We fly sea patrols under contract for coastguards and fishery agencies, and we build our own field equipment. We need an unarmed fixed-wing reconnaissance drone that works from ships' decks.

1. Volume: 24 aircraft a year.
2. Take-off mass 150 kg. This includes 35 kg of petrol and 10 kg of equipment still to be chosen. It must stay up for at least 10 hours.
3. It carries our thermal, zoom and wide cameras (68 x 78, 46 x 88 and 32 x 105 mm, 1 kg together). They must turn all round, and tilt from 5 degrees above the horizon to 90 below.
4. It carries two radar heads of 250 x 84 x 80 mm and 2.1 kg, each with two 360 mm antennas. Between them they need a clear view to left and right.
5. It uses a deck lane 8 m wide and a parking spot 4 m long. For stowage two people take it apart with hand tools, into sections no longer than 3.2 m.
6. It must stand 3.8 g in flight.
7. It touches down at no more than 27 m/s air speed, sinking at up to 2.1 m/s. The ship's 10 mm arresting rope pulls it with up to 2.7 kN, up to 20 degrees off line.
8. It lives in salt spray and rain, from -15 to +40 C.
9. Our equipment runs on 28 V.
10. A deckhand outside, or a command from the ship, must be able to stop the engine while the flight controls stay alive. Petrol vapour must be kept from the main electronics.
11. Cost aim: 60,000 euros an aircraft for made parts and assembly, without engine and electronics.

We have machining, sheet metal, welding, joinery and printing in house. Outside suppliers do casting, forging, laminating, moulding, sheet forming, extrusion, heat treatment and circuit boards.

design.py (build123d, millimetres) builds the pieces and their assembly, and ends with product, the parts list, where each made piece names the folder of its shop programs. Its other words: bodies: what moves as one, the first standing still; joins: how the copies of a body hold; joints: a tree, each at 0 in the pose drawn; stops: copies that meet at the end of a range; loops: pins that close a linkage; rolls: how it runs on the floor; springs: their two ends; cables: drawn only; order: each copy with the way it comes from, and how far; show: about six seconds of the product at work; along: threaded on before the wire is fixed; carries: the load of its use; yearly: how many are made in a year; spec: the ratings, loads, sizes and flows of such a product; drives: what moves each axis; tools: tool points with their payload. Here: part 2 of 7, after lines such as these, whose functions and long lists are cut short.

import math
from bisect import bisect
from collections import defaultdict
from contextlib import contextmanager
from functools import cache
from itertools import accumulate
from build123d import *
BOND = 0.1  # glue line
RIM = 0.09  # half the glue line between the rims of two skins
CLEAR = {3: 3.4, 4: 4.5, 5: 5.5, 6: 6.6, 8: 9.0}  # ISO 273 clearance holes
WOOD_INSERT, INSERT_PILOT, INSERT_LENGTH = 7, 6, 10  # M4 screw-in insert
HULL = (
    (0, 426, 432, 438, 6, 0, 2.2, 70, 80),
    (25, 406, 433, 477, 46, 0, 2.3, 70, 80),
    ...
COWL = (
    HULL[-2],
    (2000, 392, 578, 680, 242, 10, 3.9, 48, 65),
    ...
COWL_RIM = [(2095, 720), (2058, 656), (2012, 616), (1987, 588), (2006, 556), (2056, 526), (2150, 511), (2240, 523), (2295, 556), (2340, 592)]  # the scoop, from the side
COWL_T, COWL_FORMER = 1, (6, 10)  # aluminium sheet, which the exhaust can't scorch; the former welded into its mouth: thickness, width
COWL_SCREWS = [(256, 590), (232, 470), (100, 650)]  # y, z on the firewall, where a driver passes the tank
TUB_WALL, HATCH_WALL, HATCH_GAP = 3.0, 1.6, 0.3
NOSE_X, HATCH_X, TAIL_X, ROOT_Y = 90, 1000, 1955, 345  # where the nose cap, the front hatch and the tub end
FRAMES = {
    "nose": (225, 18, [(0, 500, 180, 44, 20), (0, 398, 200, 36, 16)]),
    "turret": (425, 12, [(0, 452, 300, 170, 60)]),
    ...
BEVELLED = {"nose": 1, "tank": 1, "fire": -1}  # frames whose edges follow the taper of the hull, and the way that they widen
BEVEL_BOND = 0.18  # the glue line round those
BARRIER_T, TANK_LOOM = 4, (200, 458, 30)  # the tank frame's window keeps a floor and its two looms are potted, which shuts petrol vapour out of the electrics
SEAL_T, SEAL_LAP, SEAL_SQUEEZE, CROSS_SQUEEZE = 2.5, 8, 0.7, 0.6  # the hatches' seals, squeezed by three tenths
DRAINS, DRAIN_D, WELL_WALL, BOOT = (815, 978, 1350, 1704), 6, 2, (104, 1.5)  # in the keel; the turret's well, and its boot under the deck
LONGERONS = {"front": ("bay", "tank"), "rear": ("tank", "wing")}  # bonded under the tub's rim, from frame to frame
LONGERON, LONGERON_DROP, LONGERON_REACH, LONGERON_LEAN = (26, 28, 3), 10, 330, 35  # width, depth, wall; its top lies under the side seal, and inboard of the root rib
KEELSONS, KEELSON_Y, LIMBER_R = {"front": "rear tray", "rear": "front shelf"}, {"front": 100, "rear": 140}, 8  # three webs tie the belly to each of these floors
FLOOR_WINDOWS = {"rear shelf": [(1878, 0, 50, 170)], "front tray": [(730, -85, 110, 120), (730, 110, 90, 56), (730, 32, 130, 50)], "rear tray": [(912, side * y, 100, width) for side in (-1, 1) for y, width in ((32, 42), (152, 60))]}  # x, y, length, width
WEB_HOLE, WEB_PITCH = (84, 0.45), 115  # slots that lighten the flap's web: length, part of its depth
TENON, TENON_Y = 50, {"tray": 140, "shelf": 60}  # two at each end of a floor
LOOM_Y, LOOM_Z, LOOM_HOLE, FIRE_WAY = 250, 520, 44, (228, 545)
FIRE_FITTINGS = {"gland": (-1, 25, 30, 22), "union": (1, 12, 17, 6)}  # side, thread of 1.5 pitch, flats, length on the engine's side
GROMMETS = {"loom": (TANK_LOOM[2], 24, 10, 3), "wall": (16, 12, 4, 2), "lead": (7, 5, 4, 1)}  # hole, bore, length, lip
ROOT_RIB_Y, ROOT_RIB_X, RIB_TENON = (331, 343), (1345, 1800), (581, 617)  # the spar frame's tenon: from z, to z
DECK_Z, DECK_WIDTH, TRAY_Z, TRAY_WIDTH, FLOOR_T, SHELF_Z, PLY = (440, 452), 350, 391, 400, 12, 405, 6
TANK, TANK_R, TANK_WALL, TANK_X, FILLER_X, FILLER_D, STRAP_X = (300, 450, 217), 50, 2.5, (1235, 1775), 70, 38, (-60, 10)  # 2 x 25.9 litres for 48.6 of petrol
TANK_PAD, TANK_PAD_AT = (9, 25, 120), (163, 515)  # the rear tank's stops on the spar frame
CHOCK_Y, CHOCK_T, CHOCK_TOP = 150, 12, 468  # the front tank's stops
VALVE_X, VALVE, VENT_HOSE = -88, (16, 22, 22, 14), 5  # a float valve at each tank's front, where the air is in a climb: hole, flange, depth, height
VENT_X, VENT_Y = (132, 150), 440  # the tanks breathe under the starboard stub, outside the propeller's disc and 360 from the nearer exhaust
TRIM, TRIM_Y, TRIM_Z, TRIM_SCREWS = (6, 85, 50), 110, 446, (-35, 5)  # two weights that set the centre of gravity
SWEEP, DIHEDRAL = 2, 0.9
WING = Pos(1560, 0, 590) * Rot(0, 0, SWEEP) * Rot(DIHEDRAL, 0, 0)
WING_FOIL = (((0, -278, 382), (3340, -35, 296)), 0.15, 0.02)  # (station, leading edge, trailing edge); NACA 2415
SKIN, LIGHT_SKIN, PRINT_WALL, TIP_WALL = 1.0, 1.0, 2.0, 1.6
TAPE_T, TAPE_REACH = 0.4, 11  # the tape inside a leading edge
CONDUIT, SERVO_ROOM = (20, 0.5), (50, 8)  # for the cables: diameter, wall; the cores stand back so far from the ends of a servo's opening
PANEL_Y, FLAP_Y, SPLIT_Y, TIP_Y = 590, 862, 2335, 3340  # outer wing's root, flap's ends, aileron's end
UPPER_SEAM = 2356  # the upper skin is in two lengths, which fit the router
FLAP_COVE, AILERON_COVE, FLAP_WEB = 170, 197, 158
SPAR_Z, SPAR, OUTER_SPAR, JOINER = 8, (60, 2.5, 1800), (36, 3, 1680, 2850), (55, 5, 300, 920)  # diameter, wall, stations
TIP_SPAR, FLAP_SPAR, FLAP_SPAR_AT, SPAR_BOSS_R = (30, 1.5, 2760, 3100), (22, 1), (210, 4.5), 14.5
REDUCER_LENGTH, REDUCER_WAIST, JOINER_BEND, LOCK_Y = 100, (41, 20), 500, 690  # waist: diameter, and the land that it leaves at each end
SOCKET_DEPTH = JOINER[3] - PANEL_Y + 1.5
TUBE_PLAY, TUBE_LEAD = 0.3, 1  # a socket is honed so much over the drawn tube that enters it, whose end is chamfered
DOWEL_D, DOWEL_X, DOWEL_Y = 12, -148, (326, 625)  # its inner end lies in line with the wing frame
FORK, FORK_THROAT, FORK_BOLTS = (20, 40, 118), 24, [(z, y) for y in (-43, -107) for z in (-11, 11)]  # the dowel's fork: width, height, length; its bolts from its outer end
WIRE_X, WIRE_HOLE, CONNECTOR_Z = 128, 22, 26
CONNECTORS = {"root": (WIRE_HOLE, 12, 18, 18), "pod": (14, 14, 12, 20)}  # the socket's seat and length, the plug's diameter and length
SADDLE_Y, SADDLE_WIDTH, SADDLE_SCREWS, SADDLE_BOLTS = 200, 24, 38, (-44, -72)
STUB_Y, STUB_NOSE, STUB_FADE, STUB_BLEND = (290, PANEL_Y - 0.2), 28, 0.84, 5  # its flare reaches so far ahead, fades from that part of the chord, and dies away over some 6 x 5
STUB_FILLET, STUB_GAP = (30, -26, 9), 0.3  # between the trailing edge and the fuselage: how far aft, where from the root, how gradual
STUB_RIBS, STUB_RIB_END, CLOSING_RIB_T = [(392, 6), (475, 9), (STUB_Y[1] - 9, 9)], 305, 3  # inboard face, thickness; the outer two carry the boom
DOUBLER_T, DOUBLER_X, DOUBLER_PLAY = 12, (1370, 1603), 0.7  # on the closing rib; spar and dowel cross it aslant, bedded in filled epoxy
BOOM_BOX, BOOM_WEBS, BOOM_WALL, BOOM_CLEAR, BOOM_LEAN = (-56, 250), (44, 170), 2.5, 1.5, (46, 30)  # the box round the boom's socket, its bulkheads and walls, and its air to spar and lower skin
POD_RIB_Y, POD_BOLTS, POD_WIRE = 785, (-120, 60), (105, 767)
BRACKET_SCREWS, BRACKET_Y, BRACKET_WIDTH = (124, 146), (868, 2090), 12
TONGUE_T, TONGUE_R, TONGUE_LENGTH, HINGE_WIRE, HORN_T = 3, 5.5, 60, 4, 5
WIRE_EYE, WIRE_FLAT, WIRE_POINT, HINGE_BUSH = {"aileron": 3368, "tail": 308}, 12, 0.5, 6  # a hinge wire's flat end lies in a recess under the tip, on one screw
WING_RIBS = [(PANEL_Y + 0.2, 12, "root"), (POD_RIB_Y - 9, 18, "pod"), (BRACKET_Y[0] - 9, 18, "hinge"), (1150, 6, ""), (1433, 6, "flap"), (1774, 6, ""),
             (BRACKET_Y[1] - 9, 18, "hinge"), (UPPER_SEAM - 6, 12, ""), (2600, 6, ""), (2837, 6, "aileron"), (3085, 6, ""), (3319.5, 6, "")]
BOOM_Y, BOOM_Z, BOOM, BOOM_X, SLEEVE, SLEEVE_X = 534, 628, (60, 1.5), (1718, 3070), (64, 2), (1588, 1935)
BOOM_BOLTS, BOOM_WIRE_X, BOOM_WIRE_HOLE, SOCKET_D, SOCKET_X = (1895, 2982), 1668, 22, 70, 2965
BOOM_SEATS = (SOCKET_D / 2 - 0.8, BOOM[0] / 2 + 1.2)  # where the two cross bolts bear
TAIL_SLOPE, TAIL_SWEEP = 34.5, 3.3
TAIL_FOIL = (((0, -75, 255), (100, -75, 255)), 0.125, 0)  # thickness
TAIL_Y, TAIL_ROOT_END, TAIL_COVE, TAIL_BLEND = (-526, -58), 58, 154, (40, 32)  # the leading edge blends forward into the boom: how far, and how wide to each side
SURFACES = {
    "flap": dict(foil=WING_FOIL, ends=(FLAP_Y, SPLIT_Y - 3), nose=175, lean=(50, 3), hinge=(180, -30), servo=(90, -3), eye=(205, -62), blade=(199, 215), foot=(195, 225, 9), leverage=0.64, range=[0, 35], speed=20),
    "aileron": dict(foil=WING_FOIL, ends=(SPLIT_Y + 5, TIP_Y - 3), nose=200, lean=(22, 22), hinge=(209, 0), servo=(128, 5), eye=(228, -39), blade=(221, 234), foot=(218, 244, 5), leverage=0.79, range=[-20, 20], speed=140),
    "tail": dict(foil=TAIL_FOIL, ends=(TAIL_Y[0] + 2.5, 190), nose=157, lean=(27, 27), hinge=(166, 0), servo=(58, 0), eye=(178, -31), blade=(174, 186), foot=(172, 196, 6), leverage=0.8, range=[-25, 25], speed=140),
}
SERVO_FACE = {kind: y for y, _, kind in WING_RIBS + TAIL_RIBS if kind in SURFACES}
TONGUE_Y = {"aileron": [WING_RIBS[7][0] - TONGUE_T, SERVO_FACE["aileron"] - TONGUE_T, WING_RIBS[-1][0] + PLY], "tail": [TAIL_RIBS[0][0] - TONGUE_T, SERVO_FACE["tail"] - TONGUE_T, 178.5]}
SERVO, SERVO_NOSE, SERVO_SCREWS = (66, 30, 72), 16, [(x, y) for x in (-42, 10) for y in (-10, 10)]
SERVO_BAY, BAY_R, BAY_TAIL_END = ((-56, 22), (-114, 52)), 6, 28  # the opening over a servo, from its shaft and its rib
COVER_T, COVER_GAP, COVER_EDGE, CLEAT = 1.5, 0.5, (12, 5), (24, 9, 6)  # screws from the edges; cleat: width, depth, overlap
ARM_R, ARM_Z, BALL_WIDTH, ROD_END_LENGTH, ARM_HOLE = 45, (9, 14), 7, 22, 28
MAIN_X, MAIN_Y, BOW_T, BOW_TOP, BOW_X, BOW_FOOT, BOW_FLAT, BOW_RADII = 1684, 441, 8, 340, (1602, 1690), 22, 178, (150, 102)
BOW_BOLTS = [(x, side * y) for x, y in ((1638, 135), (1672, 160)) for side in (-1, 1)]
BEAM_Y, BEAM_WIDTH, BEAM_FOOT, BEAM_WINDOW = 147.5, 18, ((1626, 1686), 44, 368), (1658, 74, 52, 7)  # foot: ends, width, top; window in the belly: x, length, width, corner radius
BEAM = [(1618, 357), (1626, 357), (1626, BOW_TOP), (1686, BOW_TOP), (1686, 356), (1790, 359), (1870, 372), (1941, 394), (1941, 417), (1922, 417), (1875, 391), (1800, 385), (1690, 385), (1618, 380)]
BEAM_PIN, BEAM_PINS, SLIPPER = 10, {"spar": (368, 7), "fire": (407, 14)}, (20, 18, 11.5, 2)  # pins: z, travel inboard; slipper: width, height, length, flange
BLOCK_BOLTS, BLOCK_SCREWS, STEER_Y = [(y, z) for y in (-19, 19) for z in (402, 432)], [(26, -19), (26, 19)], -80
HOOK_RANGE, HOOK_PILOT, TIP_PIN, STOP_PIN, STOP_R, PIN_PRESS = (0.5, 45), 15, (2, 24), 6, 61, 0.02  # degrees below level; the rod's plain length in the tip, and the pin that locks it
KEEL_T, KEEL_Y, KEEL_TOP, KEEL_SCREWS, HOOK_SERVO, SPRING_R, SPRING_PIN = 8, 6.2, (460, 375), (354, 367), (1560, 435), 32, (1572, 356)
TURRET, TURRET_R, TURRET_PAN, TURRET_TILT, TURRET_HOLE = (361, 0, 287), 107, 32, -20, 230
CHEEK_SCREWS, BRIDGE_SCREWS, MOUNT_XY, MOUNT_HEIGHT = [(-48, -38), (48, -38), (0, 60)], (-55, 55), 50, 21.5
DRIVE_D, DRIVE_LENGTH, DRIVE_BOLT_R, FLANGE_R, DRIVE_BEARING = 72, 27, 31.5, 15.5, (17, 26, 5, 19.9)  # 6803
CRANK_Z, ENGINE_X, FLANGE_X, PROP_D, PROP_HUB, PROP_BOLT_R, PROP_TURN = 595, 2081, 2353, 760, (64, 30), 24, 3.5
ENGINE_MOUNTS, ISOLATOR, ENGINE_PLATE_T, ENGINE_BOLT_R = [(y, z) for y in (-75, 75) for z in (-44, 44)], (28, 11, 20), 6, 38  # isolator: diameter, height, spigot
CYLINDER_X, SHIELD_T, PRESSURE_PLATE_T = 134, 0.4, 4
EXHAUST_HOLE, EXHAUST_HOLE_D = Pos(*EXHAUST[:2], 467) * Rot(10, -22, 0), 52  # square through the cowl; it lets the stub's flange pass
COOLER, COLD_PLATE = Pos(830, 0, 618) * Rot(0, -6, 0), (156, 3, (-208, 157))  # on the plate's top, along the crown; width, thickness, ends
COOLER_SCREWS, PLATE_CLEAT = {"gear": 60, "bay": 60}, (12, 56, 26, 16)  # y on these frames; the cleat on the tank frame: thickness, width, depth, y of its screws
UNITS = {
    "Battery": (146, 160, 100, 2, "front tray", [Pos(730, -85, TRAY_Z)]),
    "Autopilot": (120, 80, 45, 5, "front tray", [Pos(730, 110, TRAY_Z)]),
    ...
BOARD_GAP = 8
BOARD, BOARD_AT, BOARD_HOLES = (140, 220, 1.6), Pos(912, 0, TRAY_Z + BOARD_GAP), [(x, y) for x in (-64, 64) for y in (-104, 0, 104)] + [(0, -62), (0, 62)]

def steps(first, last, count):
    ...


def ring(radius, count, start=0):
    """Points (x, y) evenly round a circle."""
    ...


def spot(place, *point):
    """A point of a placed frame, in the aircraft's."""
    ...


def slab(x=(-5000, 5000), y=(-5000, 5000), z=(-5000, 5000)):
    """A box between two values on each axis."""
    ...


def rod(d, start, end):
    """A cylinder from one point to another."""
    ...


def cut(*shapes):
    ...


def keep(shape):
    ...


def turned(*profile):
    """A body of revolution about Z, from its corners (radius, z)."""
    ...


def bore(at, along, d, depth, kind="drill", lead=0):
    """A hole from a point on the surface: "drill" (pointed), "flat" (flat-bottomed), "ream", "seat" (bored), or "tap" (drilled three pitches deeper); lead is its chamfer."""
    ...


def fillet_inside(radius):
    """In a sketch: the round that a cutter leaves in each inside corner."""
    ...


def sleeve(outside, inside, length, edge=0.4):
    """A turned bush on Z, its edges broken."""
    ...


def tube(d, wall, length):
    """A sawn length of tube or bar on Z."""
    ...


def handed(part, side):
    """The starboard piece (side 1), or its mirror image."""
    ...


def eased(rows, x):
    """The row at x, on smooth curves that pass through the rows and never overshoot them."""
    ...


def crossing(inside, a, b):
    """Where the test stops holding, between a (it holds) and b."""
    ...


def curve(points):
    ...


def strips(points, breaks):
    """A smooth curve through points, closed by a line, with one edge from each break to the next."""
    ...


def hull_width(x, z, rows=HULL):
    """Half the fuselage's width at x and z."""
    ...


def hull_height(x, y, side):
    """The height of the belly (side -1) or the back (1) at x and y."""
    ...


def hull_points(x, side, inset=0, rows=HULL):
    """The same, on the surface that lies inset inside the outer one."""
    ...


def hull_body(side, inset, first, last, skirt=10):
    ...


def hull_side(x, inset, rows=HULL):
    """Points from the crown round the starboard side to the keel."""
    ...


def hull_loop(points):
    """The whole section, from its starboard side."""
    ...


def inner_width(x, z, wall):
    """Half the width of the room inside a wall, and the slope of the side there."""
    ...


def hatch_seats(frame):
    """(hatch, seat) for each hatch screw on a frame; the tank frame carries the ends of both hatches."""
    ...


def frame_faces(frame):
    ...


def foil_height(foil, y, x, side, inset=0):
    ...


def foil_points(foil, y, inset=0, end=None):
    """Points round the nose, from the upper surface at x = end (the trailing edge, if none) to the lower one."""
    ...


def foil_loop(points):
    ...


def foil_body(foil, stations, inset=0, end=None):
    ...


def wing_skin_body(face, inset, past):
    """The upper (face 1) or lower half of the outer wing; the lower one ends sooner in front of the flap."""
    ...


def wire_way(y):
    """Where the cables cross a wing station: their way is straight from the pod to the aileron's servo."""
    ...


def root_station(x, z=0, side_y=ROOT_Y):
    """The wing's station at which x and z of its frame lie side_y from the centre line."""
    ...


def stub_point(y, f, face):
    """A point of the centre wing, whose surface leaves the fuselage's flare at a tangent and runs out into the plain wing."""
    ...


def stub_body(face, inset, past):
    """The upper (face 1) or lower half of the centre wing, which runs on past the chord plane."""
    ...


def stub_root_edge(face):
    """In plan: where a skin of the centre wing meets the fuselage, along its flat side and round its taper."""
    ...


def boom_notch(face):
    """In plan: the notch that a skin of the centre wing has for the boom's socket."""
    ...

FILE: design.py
def unit_screws(name):
    """Where a unit's screws stand, in its own frame."""
    length, width = UNITS[name][:2]
    return [(side * (length / 2 + 7), y) for side in (-1, 1) for y in ((-width / 3, width / 3) if width > 100 else (0,))]


def units_on(host):
    """The units that are screwed to host."""
    return [name for name, (*_, on, _) in UNITS.items() if on == host]


def unit_pilots(host, depth):
    for name in units_on(host):
        for place in UNITS[name][-1]:
            for x, y in unit_screws(name):
                bore(spot(place, x, y, 0), -place.z_axis.direction, 2.6, depth)


def trim_screws():
    return [side * (TRIM_Y + y) for side in (1, -1) for y in TRIM_SCREWS]


@cache
def make_trim_weight():
    """Sawn to the length that brings the centre of gravity to its mark."""
    with BuildPart() as weight:
        Box(*TRIM)
        for y in TRIM_SCREWS:
            bore((-TRIM[0] / 2, y, 0), (1, 0, 0), CLEAR[4], TRIM[0] + 1)
    return weight.part


def along_x(frame, points, d):
    """Holes right through a frame."""
    first, last = frame_faces(frame)
    for y, z in points:
        bore((first, y, z), (1, 0, 0), d, last - first + 1)


FLOORS = {"front tray": ("gear", "bay"), "rear tray": ("bay", "tank"), "front shelf": ("tank", "wing"), "rear shelf": ("spar", "fire")}
FLOOR_TOP = {"tray": TRAY_Z, "shelf": SHELF_Z}


def fire_holes():
    """In a sketch: the holes for the firewall's cable gland and fuel union."""
    for side, d, *_ in FIRE_FITTINGS.values():
        with Locations((side * FIRE_WAY[0], FIRE_WAY[1])):
            Circle(d / 2 + 0.25)


def frame_loops(frame):
    """A frame's outline on its front and on its rear face."""
    ends = frame_faces(frame)
    sides = [hull_side(x, TUB_WALL + (BEVEL_BOND if frame in BEVELLED else BOND)) for x in ends]
    least = [(min(a.Y, b.Y), (min if k < 16 else max)(a.Z, b.Z)) for k, (a, b) in enumerate(zip(*sides))]
    return [hull_loop(points if BEVELLED.get(frame) == way else [Vector(x, y, z) for y, z in least]) for x, points, way in zip(ends, sides, (-1, 1))]


@cache
def make_frame(frame):
    """A frame that fills the fuselage's section, with its windows, the mortises of its floors and the holes of what it carries."""
    (first, last), loops = frame_faces(frame), frame_loops(frame)
    with BuildPart() as part:
        if frame in BEVELLED:
            add(Solid.make_loft(loops, ruled=True))
        else:
            extrude(Face(loops[0]), last - first, (1, 0, 0))
        keep(slab(y=(-ROOT_RIB_Y[0], ROOT_RIB_Y[0]), z=(DECK_Z[1] if frame == "turret" else 0, 900)))
        if frame == "spar":
            add(slab((first, last), (-ROOT_RIB_Y[1], ROOT_RIB_Y[1]), RIB_TENON))
        for y, z, width, height, radius in FRAMES[frame][2]:
            with BuildSketch(Plane.YZ.offset(first)):
                with Locations((y, z)):
                    RectangleRounded(width, height, radius)
            extrude(amount=last - first - BARRIER_T * (frame == "tank"), mode=Mode.SUBTRACT)
        with BuildSketch(Plane.YZ.offset(first)) as openings:
            y, z, d = {"tank": TANK_LOOM, "wing": (LOOM_Y, LOOM_Z, LOOM_HOLE), "spar": (LOOM_Y, LOOM_Z, LOOM_HOLE)}.get(frame, (0, 0, 0))
            if frame == "fire":
                fire_holes()
            elif d:
                with Locations((-y, z), (y, z)):
                    Circle(d / 2)
            else:  # the side seals pass
                y, z = hull_points(first, 1, TUB_WALL + SEAL_T + 0.5)[0]
                with Locations((-y - 15, z), (y + 15, z)):
                    RectangleRounded(30, 2 * SEAL_LAP + 10, 4.5)
            for kind in {name.split()[1] for name, ends in FLOORS.items() if frame in ends}:
                with Locations([(side * TENON_Y[kind], FLOOR_TOP[kind] - FLOOR_T / 2) for side in (-1, 1)]):
                    SlotCenterToCenter(TENON, FLOOR_T + 2 * BOND)
            if frame == "wing":  # the dowels' forks
                with Locations([(side * ROOT_RIB_Y[1], FORK_SEAT.position.Z) for side in (-1, 1)]):
                    Rectangle(2 * FORK_THROAT + FRAMES[frame][1] + 1, FORK[1] + 1)
            if frame in COOLER_SCREWS:
                with Locations((0, cooler_underside(first) + 20 - BOND)):
                    RectangleRounded(COLD_PLATE[0] + 10, 40, 4.5)
            if frame in BEAM_PINS:
                z, travel = BEAM_PINS[frame]
                with Locations([(side * (BEAM_Y - travel / 2), z) for side in (-1, 1)]):
                    RectangleRounded(SLIPPER[0] + travel + 0.2, SLIPPER[1] + 0.2, 4.2)
        extrude(openings.sketch, last - first, mode=Mode.SUBTRACT)
        for _, seat in hatch_seats(frame):
            bore(spot(seat, 0, 0, -1), -seat.z_axis.direction, INSERT_PILOT, INSERT_LENGTH + 5)
        unit_pilots(frame, last - first + 1)
        for y in trim_screws() * (frame == "nose"):
            bore((first, y, TRIM_Z), (1, 0, 0), INSERT_PILOT, INSERT_LENGTH + 4)
        if frame == "gear":
            along_x(frame, BLOCK_BOLTS, CLEAR[6])
        if frame in ("wing", "spar"):
            along_x(frame, [(side * (KEEL_Y + KEEL_T / 2), z) for side in (-1, 1) for z in KEEL_SCREWS], CLEAR[4])
        for seat in cooler_seats(frame) if frame in COOLER_SCREWS else ():
            bore(spot(seat, 0, 0, -COLD_PLATE[1]), -seat.z_axis.direction, INSERT_PILOT, INSERT_LENGTH + 3)
        if frame == "wing":
            along_x(frame, [(side * p.Y, p.Z) for side in (-1, 1) for p in (spot(FORK_SEAT, 0, *at) for at in FORK_BOLTS)], 6)
        if frame == "spar":
            along_x(frame, [(side * SADDLE_Y, KNEE.Z + z) for side in (-1, 1) for z in SADDLE_BOLTS], CLEAR[8])
        if frame == "fire":
            along_x(frame, [(y, CRANK_Z + z) for y, z in ENGINE_MOUNTS], CLEAR[8])
            along_x(frame, [(side * y, z) for side in (-1, 1) for y, z in COWL_SCREWS], CLEAR[4])
    return part.part


@cache
def make_deck():
    """Carries the turret and the nose avionics; its two tails pass the nose leg."""
    first, last = frame_faces("nose")[1], frame_faces("gear")[0]
    with BuildPart() as deck:
        with BuildSketch(Plane.XY.offset(DECK_Z[0])):
            with Locations(((first + last) / 2, 0)):
                Rectangle(last - first, DECK_WIDTH + 70)
            Polygon((first, DECK_WIDTH / 2), (first + 170, DECK_WIDTH / 2 + 36), (first - 1, DECK_WIDTH), align=None, mode=Mode.SUBTRACT)
            Polygon((first - 1, -DECK_WIDTH), (first + 170, -DECK_WIDTH / 2 - 36), (first, -DECK_WIDTH / 2), align=None, mode=Mode.SUBTRACT)
            with Locations((last, 0)):
                RectangleRounded(220, DECK_WIDTH - 20, 30, mode=Mode.SUBTRACT)
            with Locations((TURRET[0], 0)):
                Circle(DRIVE_D / 2 + 8, mode=Mode.SUBTRACT)
        extrude(amount=DECK_Z[1] - DECK_Z[0])
        for x, y in ring(MOUNT_XY * math.sqrt(2), 4, 45):
            bore((TURRET[0] + x, y, DECK_Z[1]), (0, 0, -1), CLEAR[5], 13)
        unit_pilots("deck", 13)
    return deck.part


@cache
def make_turret_well():
    """Stands round the turret's hole and under the deck, and keeps spray out of the fuselage"""
    with BuildPart() as well:
        add(Pos(TURRET[0], 0, 340) * tube(TURRET_HOLE + 2 * WELL_WALL + 2, WELL_WALL, DECK_Z[0] - 340))
        keep(hull_body(-1, TUB_WALL + BOND, 200, 530))
    return well.part


@cache
def make_turret_boot():
    """A rubber washer, bonded under the deck, that hugs the pan drive and lets it shake"""
    return tube(BOOT[0], (BOOT[0] - DRIVE_D) / 2 + 0.2, BOOT[1])


@cache
def make_floor(name):
    """An avionics tray or a tank shelf, tenoned into two frames; the trays share the bay frame's mortises."""
    kind, (fore, aft) = name.split()[1], FLOORS[name]
    first, last = frame_faces(fore)[1], frame_faces(aft)[0]
    reach = [FRAMES[frame][1] / (1 + (frame == "bay")) - 0.2 for frame in (fore, aft)]
    width = TRAY_WIDTH if kind == "tray" else TANK[1] - 2 * TANK_R
    with BuildPart() as floor:
        with BuildSketch(Plane.XY.offset(FLOOR_TOP[kind] - FLOOR_T)):
            with Locations(((first + last) / 2, 0)):
                Rectangle(last - first, width)
            with Locations([(first - reach[0], side * TENON_Y[kind]) for side in (-1, 1)]):
                Rectangle(last - first + sum(reach), TENON, align=(Align.MIN, Align.CENTER))
            for x, y, *sizes in FLOOR_WINDOWS.get(name, ()):
                with Locations((x, y)):
                    RectangleRounded(*sizes, 15, mode=Mode.SUBTRACT)
            if kind == "shelf":
                end = last - 45 - 70 * (aft == "fire")
                with Locations([((first + 45 + end) / 2, side * width / 4.8) for side in (-1, 1)]):
                    RectangleRounded(end - first - 45, width / 3.4, 25, mode=Mode.SUBTRACT)
            if aft == "fire":  # the gear beams rise here
                with Locations([(last, side * width / 2) for side in (-1, 1)]):
                    RectangleRounded(186, 116, 15, mode=Mode.SUBTRACT)
        extrude(amount=FLOOR_T)
        unit_pilots(name, FLOOR_T + 1)
        if name == "rear tray":
            for x, y in BOARD_HOLES:
                bore(spot(BOARD_AT, x, y, -BOARD_GAP), (0, 0, -1), 2.2, FLOOR_T + 1)
    return floor.part


@cache
def make_keelson(bay, outer):
    """Stands between the belly and a floor, and keeps the belly from buckling; water passes its limber hole"""
    floor = KEELSONS[bay]
    (fore, aft), top = FLOORS[floor], FLOOR_TOP[floor.split()[1]] - FLOOR_T
    first, last, y = frame_faces(fore)[1] + BOND, frame_faces(aft)[0] - BOND, KEELSON_Y[bay] * outer + PLY / 2

    def belly(x):
        points = hull_points(x, -1, TUB_WALL + (0 if outer else BOND))  # an outer one stands on its outboard edge, bedded in epoxy
        return x, (curve([Vector(*p) for p in points + [(-a, b) for a, b in points[-2::-1]]]).find_intersection_points(Axis((y, 0, 0), (0, 1, 0))))[0].Y

    foot = [belly(x) for x in steps(first, last, 8)]
    with BuildPart() as keelson:
        with BuildSketch(Plane.XZ):
            with BuildLine():
                Spline(foot)
                Polyline(foot[-1], (last, top), (first, top), foot[0])
            make_face()
            with Locations([belly(min(x, last - 2 * LIMBER_R)) for x in DRAINS if first < x < last]):
                SlotOverall(3 * LIMBER_R, 2 * LIMBER_R, mode=Mode.SUBTRACT)
            for x in STRAP_X * (floor == "front shelf"):
                with Locations((TANK_X[0] + x, top)):
                    Rectangle(30, 8, mode=Mode.SUBTRACT)
        extrude(amount=PLY / 2, both=True)
    return keelson.part


LONGERON_BUILD = Rot(0, -LONGERON_LEAN, 0)  # they lie aslant in the printer


@cache
def make_longeron(bay, side):
    """A closed section that follows the tub's side, and keeps its rim straight"""
    (fore, aft), (width, depth, wall) = LONGERONS[bay], LONGERON

    def section(x, inset):
        mid = eased(HULL, x)[1]
        top = crossing(lambda z: hull_width(x, z) < LONGERON_REACH, mid - 100, mid - LONGERON_DROP)
        outer = [Vector(x, inner_width(x, z, TUB_WALL + BOND + inset)[0], z) for z in steps(top - depth + inset, top - inset, 4)]
        y = inner_width(x, top - depth, TUB_WALL)[0] - width + inset
        return Wire([curve(outer), *Wire.make_polygon([outer[-1], (x, y, outer[-1].Z), (x, y, outer[0].Z), outer[0]], close=False).edges()])

    first, last = frame_faces(fore)[1] + BOND, frame_faces(aft)[0] - BOND
    with BuildPart() as longeron:
        for inset, mode in ((0, Mode.ADD), (wall, Mode.SUBTRACT)):
            add(LONGERON_BUILD * Solid.make_loft([section(x, inset) for x in steps(first, last, round((last - first) / 12))], ruled=True), mode=mode)
    return handed(longeron.part, side)


@cache
def make_tank_pad():
    with BuildPart() as pad:
        with BuildSketch(Plane.YZ):
            RectangleRounded(*TANK_PAD[1:], 6)
        extrude(amount=TANK_PAD[0])
    return pad.part


@cache
def make_chock():
    """Stands between the tank frame and the front tank, which surges forward when the hook catches."""
    first, last = frame_faces("tank")[1], TANK_X[0] - TANK[0] / 2 - 0.3
    with BuildPart() as chock:
        with BuildSketch(Plane.XZ):
            Polygon((first, SHELF_Z), (last, SHELF_Z), (last, CHOCK_TOP), (last - 12, CHOCK_TOP), (first, SHELF_Z + 16), align=None)
        extrude(amount=CHOCK_T / 2, both=True)
    return chock.part


KNEE = spot(WING, 0, JOINER[2], SPAR_Z)  # where the centre spar turns into the wing
DOWEL_ENTRY = spot(WING, DOWEL_X, crossing(lambda y: spot(WING, DOWEL_X, y, SPAR_Z).Y < ROOT_RIB_Y[1], *DOWEL_Y), SPAR_Z)
FORK_SEAT = Pos(FRAMES["wing"][0], ROOT_RIB_Y[1], DOWEL_ENTRY.Z) * Rot(DIHEDRAL - 90, 0, 0)  # on the fork's outer end, with Z outboard


@cache
def make_dowel_fork():
    """Straddles the wing frame, to which it is bonded and bolted, and hangs it on the dowel; its end is a tenon in the root rib"""
    (width, height, length), slot, skew = FORK, FRAMES["wing"][1] + 2 * BOND, math.radians(SWEEP)
    with BuildPart() as fork:
        with BuildSketch(Plane.XZ):
            Rectangle(width, length, align=(Align.CENTER, Align.MAX))
            with Locations((0, -FORK_THROAT - length / 2)):
                SlotOverall(length, slot, rotation=90, mode=Mode.SUBTRACT)
        extrude(amount=height / 2, both=True)
        bore((DOWEL_ENTRY.X - FRAMES["wing"][0], 0, 0.25), (math.sin(skew), 0, -math.cos(skew)), DOWEL_D + 0.2, FORK_THROAT + 4, lead=0.8)
        for y, z in FORK_BOLTS:
            bore((-width / 2, y, z), (1, 0, 0), 6.1, width + 1)
    return fork.part


@cache
def make_root_rib():
    """Closes the wing's opening from inside, mortised on to the dowel's fork and the spar frame; the spar drops into its notch."""
    stations, y = steps(*ROOT_RIB_X, 8), sum(ROOT_RIB_Y) / 2
    upper, lower = ([(x, hull_height(x, ROOT_Y, side) - (SEAL_LAP + 4 if side > 0 else -5)) for x in stations] for side in (1, -1))
    spar, wire = (spot(WING, u, y, w) for u, w in ((0, SPAR_Z), (WIRE_X - 20, 12)))
    with BuildPart() as rib:
        with BuildSketch(Plane.XZ):
            with BuildLine():
                Spline(upper)
                Spline(lower)
                Line(upper[0], lower[0])
                Line(upper[-1], lower[-1])
            make_face()
            with Locations((spar.X, spar.Z + 50)):
                SlotCenterToCenter(100, JOINER[0] + 2, rotation=90, mode=Mode.SUBTRACT)
            with Locations((FRAMES["wing"][0], DOWEL_ENTRY.Z - BOND)):
                Rectangle(FORK[0] + 2 * BOND, FORK[1] + 4 * BOND, mode=Mode.SUBTRACT)
            with Locations((FRAMES["spar"][0], sum(RIB_TENON) / 2)):
                Rectangle(FRAMES["spar"][1] + 2 * BOND, RIB_TENON[1] - RIB_TENON[0] + 2 * BOND, mode=Mode.SUBTRACT)
            with Locations((wire.X, wire.Z)):
                Circle(14, mode=Mode.SUBTRACT)
        extrude(amount=(ROOT_RIB_Y[1] - ROOT_RIB_Y[0]) / 2, both=True)
    return rib.part


def cowl_body(inset, past):
    """The starboard half of the cowl before its top is scooped out; it runs on over the centre line by past."""
    sides = [hull_side(x, inset, COWL) for x in steps(COWL[0][0], COWL[-1][0], 11)]
    return Solid.make_loft([strips([side[0] - Vector(0, past, 0), *side, side[-1] - Vector(0, past, 0)], (9, 14, 20, 26)) for side in sides])


def cowl_scoop():
    rim, top = Edge.make_spline([Vector(p) for p in COWL_RIM]), (COWL_RIM[-1][0], COWL_RIM[0][1])
    return Face(Wire([rim, Edge.make_line(COWL_RIM[-1], top), Edge.make_line(top, COWL_RIM[0])]))


@cache
def make_cowl(side):
    """Half of the engine's cowl, open over the cylinders."""
    if side < 0:
        return handed(make_cowl(1), side)
    with BuildPart() as cowl:
        add(cowl_body(0, 20))
        keep(slab((TAIL_X + 0.5, COWL[-1][0] - 0.5), (0.4, 400)))
        cut(cowl_body(COWL_T, 20))
        with BuildSketch(Plane.XZ):
            add(cowl_scoop())
        extrude(amount=400, both=True, mode=Mode.SUBTRACT)
        cut(EXHAUST_HOLE * rod(EXHAUST_HOLE_D, (0, 0, -20), (0, 0, 20)))
    return cowl.part

@cache
def make_cowl_former():
    """Stiffens the mouth of a cowl half, and takes its three screws through the firewall"""
    thickness, width = COWL_FORMER
    mouth, room = TAIL_X + SHIELD_T, cowl_body(COWL_T + BOND, 20)
    inner = [(p.Y, p.Z) for p in hull_side(mouth + thickness, COWL_T + width, COWL)]
    front, back = (Plane.YZ.offset(x).to_local_coords((room & slab((x, 2400))).faces().sort_by(Axis.X)[0]) for x in (mouth, mouth + thickness))
    with BuildPart() as former:
        with BuildSketch(Plane.YZ):
            add(front)
            add(back, mode=Mode.INTERSECT)
            with BuildLine():
                Spline(inner[::2])
                Line(inner[0], inner[-1])
            make_face(mode=Mode.SUBTRACT)
            for screw in COWL_SCREWS:
                near = Vector(min(inner, key=lambda p: math.dist(p, screw))) - Vector(screw)
                with Locations(Vector(screw) + near / 2):
                    SlotCenterToCenter(near.length, 12, rotation=math.degrees(math.atan2(near.Y, near.X)))
            with Locations((2, CRANK_Z)):
                Rectangle(60, 600, align=(Align.MAX, Align.CENTER), mode=Mode.SUBTRACT)
        extrude(amount=thickness / 2, both=True)
        for y, z in COWL_SCREWS:
            bore((-thickness / 2, y, z), (1, 0, 0), 4, thickness + 2, "tap")
    return former.part


def tank_body(inset=0):
    with BuildPart() as body:
        Box(*(size - 2 * inset for size in TANK))
        fillet(body.edges(), TANK_R - inset)
    return body.part


@cache
def make_tank():
    with BuildPart() as tank:
        add(tank_body())
        cut(tank_body(TANK_WALL))
        bore((FILLER_X, 0, TANK[2] / 2), (0, 0, -1), FILLER_D, TANK_WALL + 3, "flat")
        bore((VALVE_X, 0, TANK[2] / 2), (0, 0, -1), VALVE[0], TANK_WALL + 3, "flat")
    return tank.part


@cache
def make_gear_beam():
    """Leads one side of the bow's load into the spar frame and the firewall; it is tapped for either side."""
    ends, width, top = BEAM_FOOT
    with BuildPart() as beam:
        with BuildSketch(Plane.XZ):
            Polygon(*BEAM, align=None)
            fillet_inside(6.5)
        extrude(amount=BEAM_WIDTH / 2, both=True)
        add(slab(ends, (-width / 2, width / 2), (BOW_TOP, top)))
        for x, y in BOW_BOLTS:
            bore((x, math.copysign(abs(y) - BEAM_Y, y), BOW_TOP), (0, 0, 1), 8, 20, "tap")
        for seat in map(beam_seat, BEAM_PINS):
            bore(spot(seat, 0, 0, SLIPPER[3]), seat.z_axis.direction, BEAM_PIN - PIN_PRESS, 16, "ream", lead=0.4)
    return beam.part


def beam_seat(frame):
    """Where a gear beam's pin leaves a frame, with Z toward the beam."""
    way = 1 if frame == "spar" else -1
    return Location(Plane((frame_faces(frame)[way > 0], 0, BEAM_PINS[frame][0]), (0, 1, 0), (way, 0, 0)))


@cache
def make_slipper():
    """Bears a gear beam's pin, and slides inboard in the frame's slot as the bow flexes."""
    width, height, length, flange = SLIPPER
    with BuildPart() as slipper:
        with BuildSketch():
            RectangleRounded(width, height, 4.2)
        extrude(amount=-length)
        with BuildSketch():
            RectangleRounded(width + 4, height + 4, 6)
        extrude(amount=flange - 0.1)
        cut(rod(BEAM_PIN + 0.2, (0, 0, -length), (0, 0, flange)))
    return slipper.part


# ---------------------------------------------------------------- Centre wing


def joiner_path():
    """Straight through the saddles, then swept and raised along each wing."""
    end, start = spot(WING, 0, JOINER[3], SPAR_Z), Vector(KNEE.X, 0, KNEE.Z)
    way = (end - KNEE).normalized()
    reach = JOINER_BEND * math.tan(math.radians(way.get_angle(Vector(0, 1, 0))) / 2)
    return start, KNEE - Vector(0, reach, 0), KNEE + way * reach, end


@cache
def make_centre_spar():
    start, into, out, end = joiner_path()
    with BuildPart() as spar:
        with BuildLine():
            Line(start, into)
            TangentArc(into, out, tangent=(0, 1, 0))
            Line(out, end)
        with BuildSketch(Plane(start, z_dir=(0, 1, 0))):
            Circle(JOINER[0] / 2)
            Circle(JOINER[0] / 2 - JOINER[1], mode=Mode.SUBTRACT)
        sweep()
        chamfer(faces().sort_by(Axis.Y)[-1].outer_wire().edges(), TUBE_LEAD)
        mirror(about=Plane.XZ)
        for side in (1, -1):
            top, up = spot(WING, 0, LOCK_Y, SPAR_Z + JOINER[0] / 2), WING.z_axis.direction
            bore((top.X, top.Y * side, top.Z), (-up.X, -up.Y * side, -up.Z), 6, JOINER[1] + 2, "tap")
    return spar.part


@cache
def make_saddle(cap):
    """The split clamp of the centre spar: its cradle, bolted to the spar frame, or its cap."""
    back, gap = frame_faces("spar")[0] - KNEE.X, 0.4
    with BuildPart() as saddle:
        with BuildSketch(Plane.XZ):
            if cap:
                Polygon((-48, gap), (48, gap), (48, 22), (26, 22), (14, 36), (-14, 36), (-26, 22), (-48, 22), align=None)
            else:
                Polygon((-48, -gap), (-48, -32), (20, -84), (back, -84), (back, -gap), align=None)
            if cap:
                fillet_inside(6.5)
            Circle(JOINER[0] / 2, mode=Mode.SUBTRACT)
        extrude(amount=SADDLE_WIDTH / 2, both=True)
        for x in (-SADDLE_SCREWS, SADDLE_SCREWS):
            if cap:
                bore((x, 0, 22), (0, 0, -1), CLEAR[8], 23)
            else:
                bore((x, 0, -gap), (0, 0, -1), 8, 20, "tap")
        for z in () if cap else SADDLE_BOLTS:
            bore((back, 0, z), (-1, 0, 0), 8, 19, "tap")
    return saddle.part


def on_boom(d, first, last):
    return rod(d, (first, BOOM_Y, BOOM_Z), (last, BOOM_Y, BOOM_Z))


def across_boom(d, x, half):
    return rod(d, (x, BOOM_Y - half, BOOM_Z), (x, BOOM_Y + half, BOOM_Z))


def boom_bolt(number):
    """The middle of a boom's cross bolt, with Y along it: the front one is level, the rear one lies in the tail panel's plane."""
    return Pos(BOOM_BOLTS[number], BOOM_Y, BOOM_Z) * Rot(-TAIL_SLOPE * number, 0, 0)


def along_wing(d, x, z, first, last):
    return WING * rod(d, (x, first, z), (x, last, z))


BOOM_AXIS = Location(Plane((0, BOOM_Y, BOOM_Z), (0, 0, -1), (1, 0, 0)))


@cache
def stub_shell(face):
    edge = stub_root_edge(face)
    with BuildPart() as skin:
        add(stub_body(face, 0, 5))
        cut(stub_body(face, SKIN, 10))
        keep(slab(y=(0, STUB_Y[1]), z=(face * RIM, face * 100)))
        with BuildSketch():
            Polygon((500, 200), (500, edge[-1][1]), *edge[::-1], (-500, edge[0][1]), (-500, 200), align=None)
            add(boom_notch(face))
        extrude(amount=100, both=True, mode=Mode.SUBTRACT)
    return skin.part


@cache
def make_stub_skin(face, side):
    """The centre wing's upper (face 1) or lower skin, in one piece from the fuselage to the outer wing."""
    shell = handed(stub_shell(face), side)
    with BuildPart() as skin:
        add(shell)
        for seat in vent_seats() if face < 0 < side else ():
            bore(spot(seat, 0, 0, 0.5), -seat.z_axis.direction, GROMMETS["lead"][0], SKIN + 1)
    return skin.part


@cache
def make_stub_rib(number):
    """Bonded on the centre spar and the dowel; the cables pass the inner rib in a wide slot, with the vent hoses."""
    y = sum(STUB_RIBS[number])
    way = [(WIRE_X - 10, 10, 76, 36), (WIRE_X - 3, 23, 34, 26), (WIRE_X, CONNECTOR_Z, WIRE_HOLE + 4, WIRE_HOLE)][number]
    slots = [way, (DOWEL_X / 2 - 14, SPAR_Z, 76, 44 if number == 0 else 30), *[(215, 9, 70, 20)] * (number == 0)]
    with BuildPart() as rib:
        with BuildSketch(Plane.XZ):
            add(rib_face(WING_FOIL, y, SKIN + BOND, STUB_RIB_END))
            for x, d in ((0, JOINER[0] + TUBE_PLAY), (DOWEL_X, DOWEL_D + 0.3)):
                with Locations((x, SPAR_Z)):
                    Circle(d / 2, mode=Mode.SUBTRACT)
            for x, z, length, height in slots:
                with Locations((x, z)):
                    SlotOverall(length, height, mode=Mode.SUBTRACT)
        extrude(amount=STUB_RIBS[number][1] / 2, both=True)
    return rib.part


CLOSING_RIB_Y = ROOT_Y + STUB_GAP + CLOSING_RIB_T / 2
DOUBLER_Y = CLOSING_RIB_Y + CLOSING_RIB_T / 2 + BOND + DOUBLER_T / 2


def root_face(y, thickness):
    """The outline of a plate that stands inside the centre wing, y from the centre line."""
    def edge(f, face):
        x = stub_point(ROOT_Y, f, face).X
        sides = [spot(WING, *stub_point(root_station(x, 40 * face, y + way * thickness / 2), f, face)) for way in (-1, 1)]
        return max(p.X for p in sides), face * (min(face * p.Z for p in sides) - 2 * SKIN)

    upper, lower = ([Vector(edge(t * t, face)) for t in steps(0.2, 0.95, 12)] for face in (1, -1))
    return Face(Wire([Edge.make_spline(upper), Edge.make_line(upper[-1], lower[-1]), Edge.make_spline(lower[::-1]), Edge.make_line(lower[0], upper[0])]))


def root_holes(y, *holes):
    """In such a plate's sketch: holes (x, z, diameter) for what runs along the wing."""
    for x, z, d in holes:
        at = spot(WING, x, root_station(x, z, y), z)
        with Locations((at.X, at.Z)):
            Circle(d / 2, mode=Mode.SUBTRACT)


@cache
def make_closing_rib():
    """Shuts the centre wing against the fuselage, and backs the hatch's seal"""
    with BuildPart() as rib:
        with BuildSketch(Plane.XZ):
            add(root_face(CLOSING_RIB_Y, CLOSING_RIB_T))
            root_holes(CLOSING_RIB_Y, (0, SPAR_Z, JOINER[0] + TUBE_PLAY), (DOWEL_X, SPAR_Z, DOWEL_D + 0.3), (WIRE_X - 20, 12, 28))
        extrude(amount=CLOSING_RIB_T / 2, both=True)
    return rib.part


@cache
def make_root_doubler():
    """Bonded to the closing rib: takes the dowel's load next to the fork, and leads it into the centre spar"""
    with BuildPart() as doubler:
        with BuildSketch(Plane.XZ):
            add(root_face(DOUBLER_Y, DOUBLER_T) & slab(DOUBLER_X))
            root_holes(DOUBLER_Y, (0, SPAR_Z, JOINER[0] + DOUBLER_PLAY), (DOWEL_X, SPAR_Z, DOWEL_D + DOUBLER_PLAY))
        extrude(amount=DOUBLER_T / 2, both=True)
    return doubler.part


def vent_seats():
    """Where the vent hoses leave the centre wing's underside, in the wing's frame, with Z pointing out."""
    def under(x, y):
        return Vector(x, y, foil_height(WING_FOIL, y, x, -1) - 0.05)

    return [Location(Plane(under(x, VENT_Y), z_dir=(under(x, VENT_Y + 1) - under(x, VENT_Y)).cross(under(x + 1, VENT_Y) - under(x - 1, VENT_Y)))) for x in VENT_X]


SOCKET_BUILD = Rot(0, -BOOM_LEAN[0], BOOM_LEAN[1])  # it lies aslant in the printer


@cache
def make_boom_socket(side):
    """Holds the boom's sleeve, half sunk in the wing's top; its cheeks are bonded between two ribs of the centre wing."""
    if side < 0:
        return handed(make_boom_socket(1), side)

    def box(stations, inset, end):
        halves = [[foil_points(WING_FOIL, y, SKIN + gap + inset, end) for gap in (BOND, BOOM_CLEAR)] for y in stations]
        return Solid.make_loft([foil_loop(upper[:len(upper) // 2] + lower[len(lower) // 2:]) for upper, lower in halves], ruled=True)

    (first, last), r, wall = BOOM_BOX, SOCKET_D / 2, BOOM_WALL
    ends, mouth = (sum(STUB_RIBS[1]) + BOND, STUB_RIBS[2][0] - BOND), SLEEVE_X[0] - wall - 1
    barrel = on_boom(SOCKET_D, mouth, SLEEVE_X[1] + 1)
    with BuildPart() as room:
        add(box((ends[0] + wall, ends[1] - wall), PRINT_WALL, last + 5))
        keep(slab((first + wall, last - wall)))
        cut(*(slab((x, x + wall)) for x in BOOM_WEBS))
        add([rod(24, (x + 40, sum(ends) / 2, -40), (x + 40, sum(ends) / 2, -8)) for x in BOOM_WEBS])  # powder leaves here
    with BuildPart() as socket:
        add(WING * (box(ends, 0, last) & slab((first, 500))))
        add(BOOM_AXIS * turned((0, 1492), (r - 13, 1492), (r - 4, 1545), (r - 0.5, mouth + 1), (0, mouth + 1)) - WING * foil_body(WING_FOIL, ends, SKIN + 1))
        cut(WING * room.part)
        add([barrel, WING * Pos(0, root_station(last, 30, BOOM_Y)) * Pos(last) * Rot(0, 0, -SWEEP) * slab((-2, 90), (0.2 - r, r - 0.2), (0.2, 2.2))])  # the web shuts the skins' notches
        cut(along_wing(JOINER[0] + 2 * BOOM_CLEAR, 0, SPAR_Z, 400, 600), on_boom(SLEEVE[0] + 0.2, SLEEVE_X[0], 1950), across_boom(BOOM_WIRE_HOLE, BOOM_WIRE_X, 37))
        cut(*(along_wing(WIRE_HOLE + 2, WIRE_X, CONNECTOR_Z - 1, y - 4, y + 4) for y in ends))
        cut(across_boom(CLEAR[6], BOOM_BOLTS[0], 50), *(rod(14, (BOOM_BOLTS[0], BOOM_Y + way * BOOM_SEATS[0], BOOM_Z), (BOOM_BOLTS[0], BOOM_Y + way * 50, BOOM_Z)) for way in (-1, 1)))
    with BuildPart() as laid:
        add(SOCKET_BUILD * socket.part)
    return laid.part


def cross_holes(d, stations):
    """Holes along Y through both walls of a tube on Z: (z, diameter)."""
    for z, hole in stations:
        bore((0, -d / 2, z), (0, 1, 0), hole, d + 1)


@cache
def make_boom_sleeve():
    with BuildPart() as part:
        add(tube(SLEEVE[0], SLEEVE[1] - TUBE_PLAY / 2, SLEEVE_X[1] - SLEEVE_X[0]))
        chamfer([edge for face in faces().filter_by(Plane.XY) for edge in face.outer_wire().edges()], TUBE_LEAD / 2)
        cross_holes(SLEEVE[0], [(BOOM_WIRE_X - SLEEVE_X[0], BOOM_WIRE_HOLE), (BOOM_BOLTS[0] - SLEEVE_X[0], 6.1)])
    return part.part


@cache
def make_boom(side):
    with BuildPart() as part:
        add(tube(*BOOM, BOOM_X[1] - BOOM_X[0]))
        chamfer([edge for face in faces().filter_by(Plane.XY) for edge in face.outer_wire().edges()], TUBE_LEAD / 2)
        for number in (0, 1):
            a, b = (spot(Pos(0, 0, -BOOM_X[0]) * BOOM_AXIS.inverse() * boom_bolt(number), 0, y, 0) for y in (-BOOM[0] / 2, 0))
            bore((a.X, a.Y * side, a.Z), (b.X - a.X, (b.Y - a.Y) * side, 0), 6.1, BOOM[0] + 1)
    return part.part


@cache
def make_bung():
    """Holds the tail's socket in the boom's mouth."""
    return sleeve(BOOM[0] - 2 * BOOM[1] - 2 * BOND, WIRE_HOLE, CONNECTORS["root"][1], 0.6)


@cache
def make_connector(kind, plug):
    """A latching plug on a slack lead is pushed into its socket by hand before wing, tail or pod goes home; they meet on z = 0."""
    seat, length, d, grip = CONNECTORS[kind]
    r, nose = seat / 2 - BOND, d / 2 - 2
    with BuildPart() as half:
        if plug:
            add(turned((0, -grip), (d / 2 - 2, -grip), (d / 2, 3 - grip), (d / 2, 0), (nose, 0), (nose, 5.5), (nose - 0.5, 6), (0, 6)))
        else:
            flange = [(r, length), (r + 2, length), (r + 2, length + 2), (0, length + 2)] if kind == "root" else [(r, length), (0, length)]
            add(turned((0, 6.5), (nose + 0.1, 6.5), (nose + 0.1, 0), (r, 0), *flange))
    return half.part


# ---------------------------------------------------------------- Outer wing


@cache
def make_spar():
    """The inner spar, which is also the socket for the centre spar."""
    with BuildPart() as spar:
        add(tube(*SPAR[:2], SPAR[2] - PANEL_Y))
        cut(tube(JOINER[0] + TUBE_PLAY, 0, SOCKET_DEPTH))
        bore((-SPAR[0] / 2, 0, LOCK_Y - PANEL_Y), (1, 0, 0), CLEAR[6], 5)
    return spar.part


@cache
def make_outer_spar():
    length = OUTER_SPAR[3] - OUTER_SPAR[2]
    with BuildPart() as spar:
        add(tube(*OUTER_SPAR[:2], length))
        cut(rod(TIP_SPAR[0] + TUBE_PLAY, (0, 0, TIP_SPAR[2] - OUTER_SPAR[2] - 5), (0, 0, length)))
    return spar.part


@cache
def make_tip_spar():
    return tube(*TIP_SPAR[:2], TIP_SPAR[3] - TIP_SPAR[2])


@cache
def make_dowel():
    with BuildPart() as dowel:
        add(tube(DOWEL_D, 0, DOWEL_Y[1] - DOWEL_Y[0]))
        chamfer(edges().filter_by(GeomType.CIRCLE), 2 * TUBE_LEAD)
    return dowel.part


REDUCER_D = SPAR[0] - 2 * SPAR[1] - TUBE_PLAY


def reducer_waist():
    d, land = REDUCER_WAIST
    return Pos(0, 0, land) * tube(REDUCER_D, (REDUCER_D - d) / 2, REDUCER_LENGTH - 2 * land)


@cache
def make_reducer():
    with BuildPart() as reducer:
        add(sleeve(REDUCER_D, OUTER_SPAR[0] + TUBE_PLAY, REDUCER_LENGTH, 1))
        cut(reducer_waist())
    return reducer.part


def bracket_seat(y):
    """The wing's underside between a flap bracket's screws: X aft along it, Z down and out."""
    a, b = (Vector(x, y, foil_height(WING_FOIL, y - BRACKET_WIDTH / 2, x, -1)) for x in BRACKET_SCREWS)
    return Location(Plane(a - Vector(0, 0, 0.05), b - a, (b - a).cross(Vector(0, -1, 0))))


def bracket_screws(y):
    return [bracket_seat(y) * Pos(x - BRACKET_SCREWS[0], 0, 0) for x in BRACKET_SCREWS]


def servo_bay(kind):
    """The ends in X and in Y of the opening through which a servo is changed."""
    (x, _), y, (across, along) = SURFACES[kind]["servo"], SERVO_FACE[kind], SERVO_BAY
    return [x + a for a in across], [y + along[0], y + (BAY_TAIL_END if kind == "tail" else along[1])]


def bay_room(kind, less=0):
    (x0, x1), (y0, y1) = servo_bay(kind)
    with BuildPart() as room:
        with BuildSketch():
            with Locations(((x0 + x1) / 2, (y0 + y1) / 2)):
                RectangleRounded(x1 - x0 - 2 * less, y1 - y0 - 2 * less, BAY_R - less)
        extrude(amount=80)
    return room.part


def skin_wall(kind):
    return LIGHT_SKIN if kind == "tail" else SKIN


def cover_seats(kind, end):
    """The seats of a servo cover's screws at its inner (0) or outer end; the tail root takes only one."""
    (x0, x1), ends = servo_bay(kind)
    y = ends[end] + COVER_EDGE[1] * (1 - 2 * end)

    def top(x, y):
        return Vector(x, y, foil_height(SURFACES[kind]["foil"], y, x, 1, skin_wall(kind) - COVER_T - 0.03))

    stations = [(x0 + x1) / 2] if kind == "tail" and end else [x0 + COVER_EDGE[0], x1 - COVER_EDGE[0]]
    return [Location(Plane(top(x, y), z_dir=(top(x + 1, y) - top(x - 1, y)).cross(top(x, y + 1) - top(x, y)))) for x in stations]


@cache
def make_servo_cover(kind, side):
    """Lies in the upper skin over a servo, its plug and its screws"""
    foil, wall, ((_, back), (y0, y1)) = SURFACES[kind]["foil"], skin_wall(kind), servo_bay(kind)
    with BuildPart() as cover:
        add(foil_body(foil, (y0 - 4, y1 + 4), wall - COVER_T, back + 10))
        cut(foil_body(foil, (y0 - 6, y1 + 6), wall + 0.04, back + 12))
        keep(bay_room(kind, COVER_GAP))
        cut(*(seat * rod(CLEAR[3], (0, 0, 1), (0, 0, -4)) for end in (0, 1) for seat in cover_seats(kind, end)))
    return handed(cover.part, side)


@cache
def make_cleat(kind, end):
    """Bonded under the skin at an end of a servo's opening; takes the cover's screws."""
    (width, depth, overlap), (x0, x1), seats = CLEAT, servo_bay(kind)[0], cover_seats(kind, end)
    y = seats[0].position.Y
    upper, lower = ([(x, foil_height(SURFACES[kind]["foil"], y + width / 2, x, 1, skin_wall(kind) + BOND) - drop) for x in steps(x0 - overlap, x1 + overlap, 6)] for drop in (0, depth))
    with BuildPart() as cleat:
        with BuildSketch(Plane.XZ):
            with BuildLine():
                Spline(upper)
                Spline(lower)
                Line(upper[0], lower[0])
                Line(upper[-1], lower[-1])
            make_face()
        extrude(amount=width / 2, both=True)
        cut(*(Pos(0, -y, 0) * seat * rod(2.3, (0, 0, 0), (0, 0, -14)) for seat in seats))
    return cleat.part


@cache
def wing_skin(face):
    with BuildPart() as skin:
        add(wing_skin_body(face, 0, 5))
        cut(wing_skin_body(face, SKIN, 10))
        keep(slab((-400, AILERON_COVE), (PANEL_Y + 0.2, TIP_Y), (face * RIM, face * 100)))
        if face > 0:
            cut(bay_room("flap"), bay_room("aileron"))
        else:  # the sheet rounds off where it turns in between flap and aileron
            ends = [Vector(x, SPLIT_Y - 1.5 + 3 * (x - FLAP_COVE + 3) / (AILERON_COVE + 12 - FLAP_COVE), foil_height(WING_FOIL, SPLIT_Y, x, -1)) for x in (FLAP_COVE - 1, AILERON_COVE + 1)]
            cut(Solid.make_loft([Wire.make_polygon([p + Vector(0, y, z) for y, z in ((-1.3, 3.6), (1.9, -0.8), (-1.3, -0.8))]) for p in ends]))
    return skin.part


@cache
def make_wing_skin(face, side, outer=False):
    """The lower skin, or the inner or outer length of the upper one."""
    def hole(x, y, d, kind="drill"):
        bore((x, y * side, foil_height(WING_FOIL, y, x, face) + 4 * face), (0, 0, -face), d, 10, kind)

    shell = handed(wing_skin(face), side)
    with BuildPart() as skin:
        add(shell)
        if face > 0:
            keep(slab(y=(side * (UPPER_SEAM + (BOND if outer else -BOND)), side * 4000 * outer)))
            for x, y in () if outer else [(0, LOCK_Y), *((x, POD_RIB_Y) for x in POD_BOLTS)]:
                hole(x, y, 12)
        else:
            for x in POD_BOLTS:
                hole(x, POD_RIB_Y, CLEAR[6])
            hole(*POD_WIRE, CONNECTORS["pod"][2] + 4)
            for kind, shift in (("flap", -5), ("aileron", 0)):
                hole(SURFACES[kind]["servo"][0] + shift, SERVO_FACE[kind] + sum(ARM_Z) / 2, ARM_HOLE, "flat")
            for seat in (seat for y in BRACKET_Y for seat in bracket_screws(y)):
                hole(seat.position.X, seat.position.Y, CLEAR[5])
    return skin.part


def servo_cutouts(shaft):
    """In a sketch: the holes for a servo's output and its four screws."""
    with Locations(shaft):
        Circle(7, mode=Mode.SUBTRACT)
        with Locations(SERVO_SCREWS):
            Circle(CLEAR[4] / 2, mode=Mode.SUBTRACT)


def rib_face(foil, y, inset, end):
    """A rib's outline, laid on the sketch plane; its nose is cut back for the tape."""
    return Face(foil_loop([Vector(p.X, p.Z) for p in foil_points(foil, y, inset, end)])) & slab((tape_edge(foil, y) + 0.5, 1000))


def tape_edge(foil, y):
    return eased(foil[0], y)[0] + TAPE_REACH


@cache
def make_nose_tape(kind, side):
    """Glass tape, laid wet inside the leading edge: it laps the seam between the two skins"""
    def section(y):
        a, b = (foil_points(foil, y, skin_wall(kind) + depth, tape_edge(foil, y)) for depth in (0.05, 0.05 + TAPE_T))
        return Wire([curve(a), Edge.make_line(a[-1], b[-1]), curve(b[::-1]), Edge.make_line(b[0], a[0])])

    foil = TAIL_FOIL if kind == "tail" else WING_FOIL
    ends = {"tail": (TAIL_Y[0] + 2, TAIL_Y[1] - 2), "wing": (PANEL_Y + 2, TIP_Y - 12), "stub": (STUB_RIBS[0][0], STUB_Y[1] - 2)}[kind]
    with BuildPart() as tape:
        add(Solid.make_loft([section(y) for y in ends], ruled=True))
    return handed(tape.part, side)


def spar_at(y):
    return SPAR[0] if y < SPAR[2] else OUTER_SPAR[0] if y < OUTER_SPAR[3] else TIP_SPAR[0] if y < TIP_SPAR[3] else 0


def servo_room(kind):
    """The stations between which the cores leave room for a servo, its plug and its arm."""
    first, last = servo_bay(kind)[1]
    return first - SERVO_ROOM[0], last + SERVO_ROOM[1]


CONDUITS = {"inner": (WING_RIBS[1][0], servo_room("flap")[0]), "outer": (servo_room("flap")[1], servo_room("aileron")[0])}


@cache
def make_conduit(name):
    first, last = CONDUITS[name]
    return tube(*CONDUIT, last - first)


@cache
def make_wing_core(number, side):
    """Fills the bay outboard of a rib, and keeps both skins, which are bonded to it, from buckling. It comes cut from foam board to the ribs' templates"""
    first, last = sum(WING_RIBS[number][:2]) + BOND, WING_RIBS[number + 1][0] - BOND
    nose = [(tape_edge(WING_FOIL, y) + 0.5, y) for y in (first - 1, last + 1)]
    with BuildPart() as core:
        add(foil_body(WING_FOIL, (first, last), SKIN + BOND, (FLAP_WEB if first < SPLIT_Y else AILERON_COVE - PLY) - BOND))
        cut(extrude(Face(Wire.make_polygon([*nose, (-400, last + 1), (-400, first - 1)])), 100, both=True, mode=Mode.PRIVATE))
        for d, end in ((SPAR[0], SPAR[2]), (OUTER_SPAR[0], OUTER_SPAR[3]), (TIP_SPAR[0], TIP_SPAR[3])):
            cut(rod(d + 2 * BOND, (0, 0, SPAR_Z), (0, end + 1, SPAR_Z)))
        if number == 0:  # room for the dowel, the lock screw and the plugs
            cut(rod(DOWEL_D + 1, (DOWEL_X, 0, SPAR_Z), (DOWEL_X, DOWEL_Y[1] + 2, SPAR_Z)), rod(14, (0, LOCK_Y, SPAR_Z), (0, LOCK_Y, 80)), slab((POD_WIRE[0] - 15, 300)))
        cut(rod(CONDUIT[0] + 2 * BOND, wire_way(POD_RIB_Y), wire_way(SERVO_FACE["aileron"] - 100)))
        cut(*(slab((servo_bay(kind)[0][0] - CLEAT[2] - 2, 300), servo_room(kind)) for kind in ("flap", "aileron")))
        y = TONGUE_Y["aileron"][0]
        cut(slab((SURFACES["aileron"]["hinge"][0] - TONGUE_LENGTH - 1, 300), (y - 1, y + TONGUE_T + 1), (-TONGUE_R - 1, TONGUE_R + 1)))
    return handed(core.part, side)


@cache
def make_wing_rib(number):
    first, thickness, carries = WING_RIBS[number]
    y = first + thickness
    lead, trail = eased(WING_FOIL[0], y)
    spar = spar_at(y)
    slots = [(lead + 40, -spar / 2 - 14 if carries != "root" else DOWEL_X - 16), (spar / 2 + 14, WIRE_X - 22)]
    with BuildPart() as rib:
        with BuildSketch(Plane.XZ):
            add(rib_face(WING_FOIL, y, SKIN + BOND, FLAP_WEB if y < SPLIT_Y else AILERON_COVE - PLY))
            wire = (WIRE_X, CONNECTOR_Z, WIRE_HOLE) if carries == "root" else (WIRE_X, wire_way(y - thickness / 2)[2], CONDUIT[0] + 3 * BOND)
            for x, z, d in [(0, SPAR_Z, spar + 2 * BOND)] * (spar > 0) + [wire] * (y < SERVO_FACE["aileron"]):
                with Locations((x, z)):
                    Circle(d / 2, mode=Mode.SUBTRACT)
            if carries in SURFACES:
                servo_cutouts(SURFACES[carries]["servo"])
            for x in POD_BOLTS * (carries == "pod"):
                with Locations((x, POD_BOLT_Z)):
                    RectangleRounded(26, 60, 4.5, align=(Align.CENTER, Align.MIN), mode=Mode.SUBTRACT)
            for a, b in slots[:0 if carries == "pod" else 1 if carries in SURFACES else 2]:
                if b - a > 0.075 * (trail - lead):
                    with Locations(((a + b) / 2, 0.014 * (trail - lead))):
                        SlotOverall(b - a, 0.06 * (trail - lead), mode=Mode.SUBTRACT)
        extrude(amount=thickness / 2, both=True)
        if carries == "root":
            bore((DOWEL_X, -thickness / 2, SPAR_Z), (0, 1, 0), DOWEL_D + 0.3, thickness + 1)
        for x in POD_BOLTS * (carries == "pod"):
            bore((x, 0, POD_BOLT_Z), (0, 0, -1), CLEAR[6], 64)
        for seat in bracket_screws(y - thickness / 2) * (carries == "hinge"):
            bore(spot(Pos(0, thickness / 2 - y, 0) * seat, 0, 0, -1), -seat.z_axis.direction, INSERT_PILOT, INSERT_LENGTH + 2)
    return rib.part


POD_BOLT_Z = 28  # where the heads of the pod's bolts bear in their rib
WEBS = {  # section, aft face, ends
    "flap": (WING_FOIL, FLAP_WEB + PLY, (PANEL_Y + 0.2, WING_RIBS[7][0] - TONGUE_T - 1)),
    "aileron": (WING_FOIL, AILERON_COVE, (SPLIT_Y + 6, TIP_Y - 6)),
    "tail": (TAIL_FOIL, TAIL_COVE, (TAIL_Y[0] + 1, TAIL_Y[1])),
}


@cache
def make_web(kind):
    """The rear spar in front of a control surface, slotted for the hinge tongues. It lies in XZ, with X along the span."""
    foil, back, ends = WEBS[kind]
    inset = skin_wall(kind) + BOND
    upper, lower = ([(y, foil_height(foil, y, back, face, inset)) for y in steps(*ends, 4)] for face in (1, -1))
    with BuildPart() as web:
        with BuildSketch(Plane.XZ):
            Polygon(*lower, *upper[::-1], align=None)
            for y in TONGUE_Y.get(kind, []):
                with Locations((y + TONGUE_T / 2, 0)):
                    Rectangle(TONGUE_T + 1.4, 2 * TONGUE_R + 0.2, mode=Mode.SUBTRACT)
            for a, b in zip(WING_RIBS[2:7], WING_RIBS[3:8]) if kind == "flap" else ():
                count = (b[0] - a[0]) // WEB_PITCH
                for y in steps(a[0] + a[1], b[0], 2 * count)[1::2]:
                    top, bottom = (foil_height(foil, y, back, face, inset) for face in (1, -1))
                    with Locations((y, (top + bottom) / 2)):
                        SlotOverall(WEB_HOLE[0], round(WEB_HOLE[1] * (top - bottom)), mode=Mode.SUBTRACT)
        extrude(amount=PLY / 2, both=True)
    return web.part


def wire_guide(kind, first):
    """What a hollow tip keeps solid round a hinge wire."""
    x, eye = SURFACES[kind]["hinge"][0], WIRE_EYE[kind]
    return rod(HINGE_WIRE + 5, (x, first, 0), (x, eye, 0)), slab((x - 7, x + 7), (eye - 20, eye + 90))


def wire_recess(kind, first):
    """In a tip: the hinge wire's way, the recess for its flat end, and its screw's hole."""
    x, eye = SURFACES[kind]["hinge"][0], WIRE_EYE[kind]
    cut(rod(HINGE_WIRE + 0.4, (x, first, 0), (x, eye - 11, 0)), slab((x - 4.4, x + 4.4), (eye - 12, eye + 90), (-40, HINGE_WIRE / 2 + 0.05)), rod(2.3, (x, eye, 0), (x, eye, 8.5)))
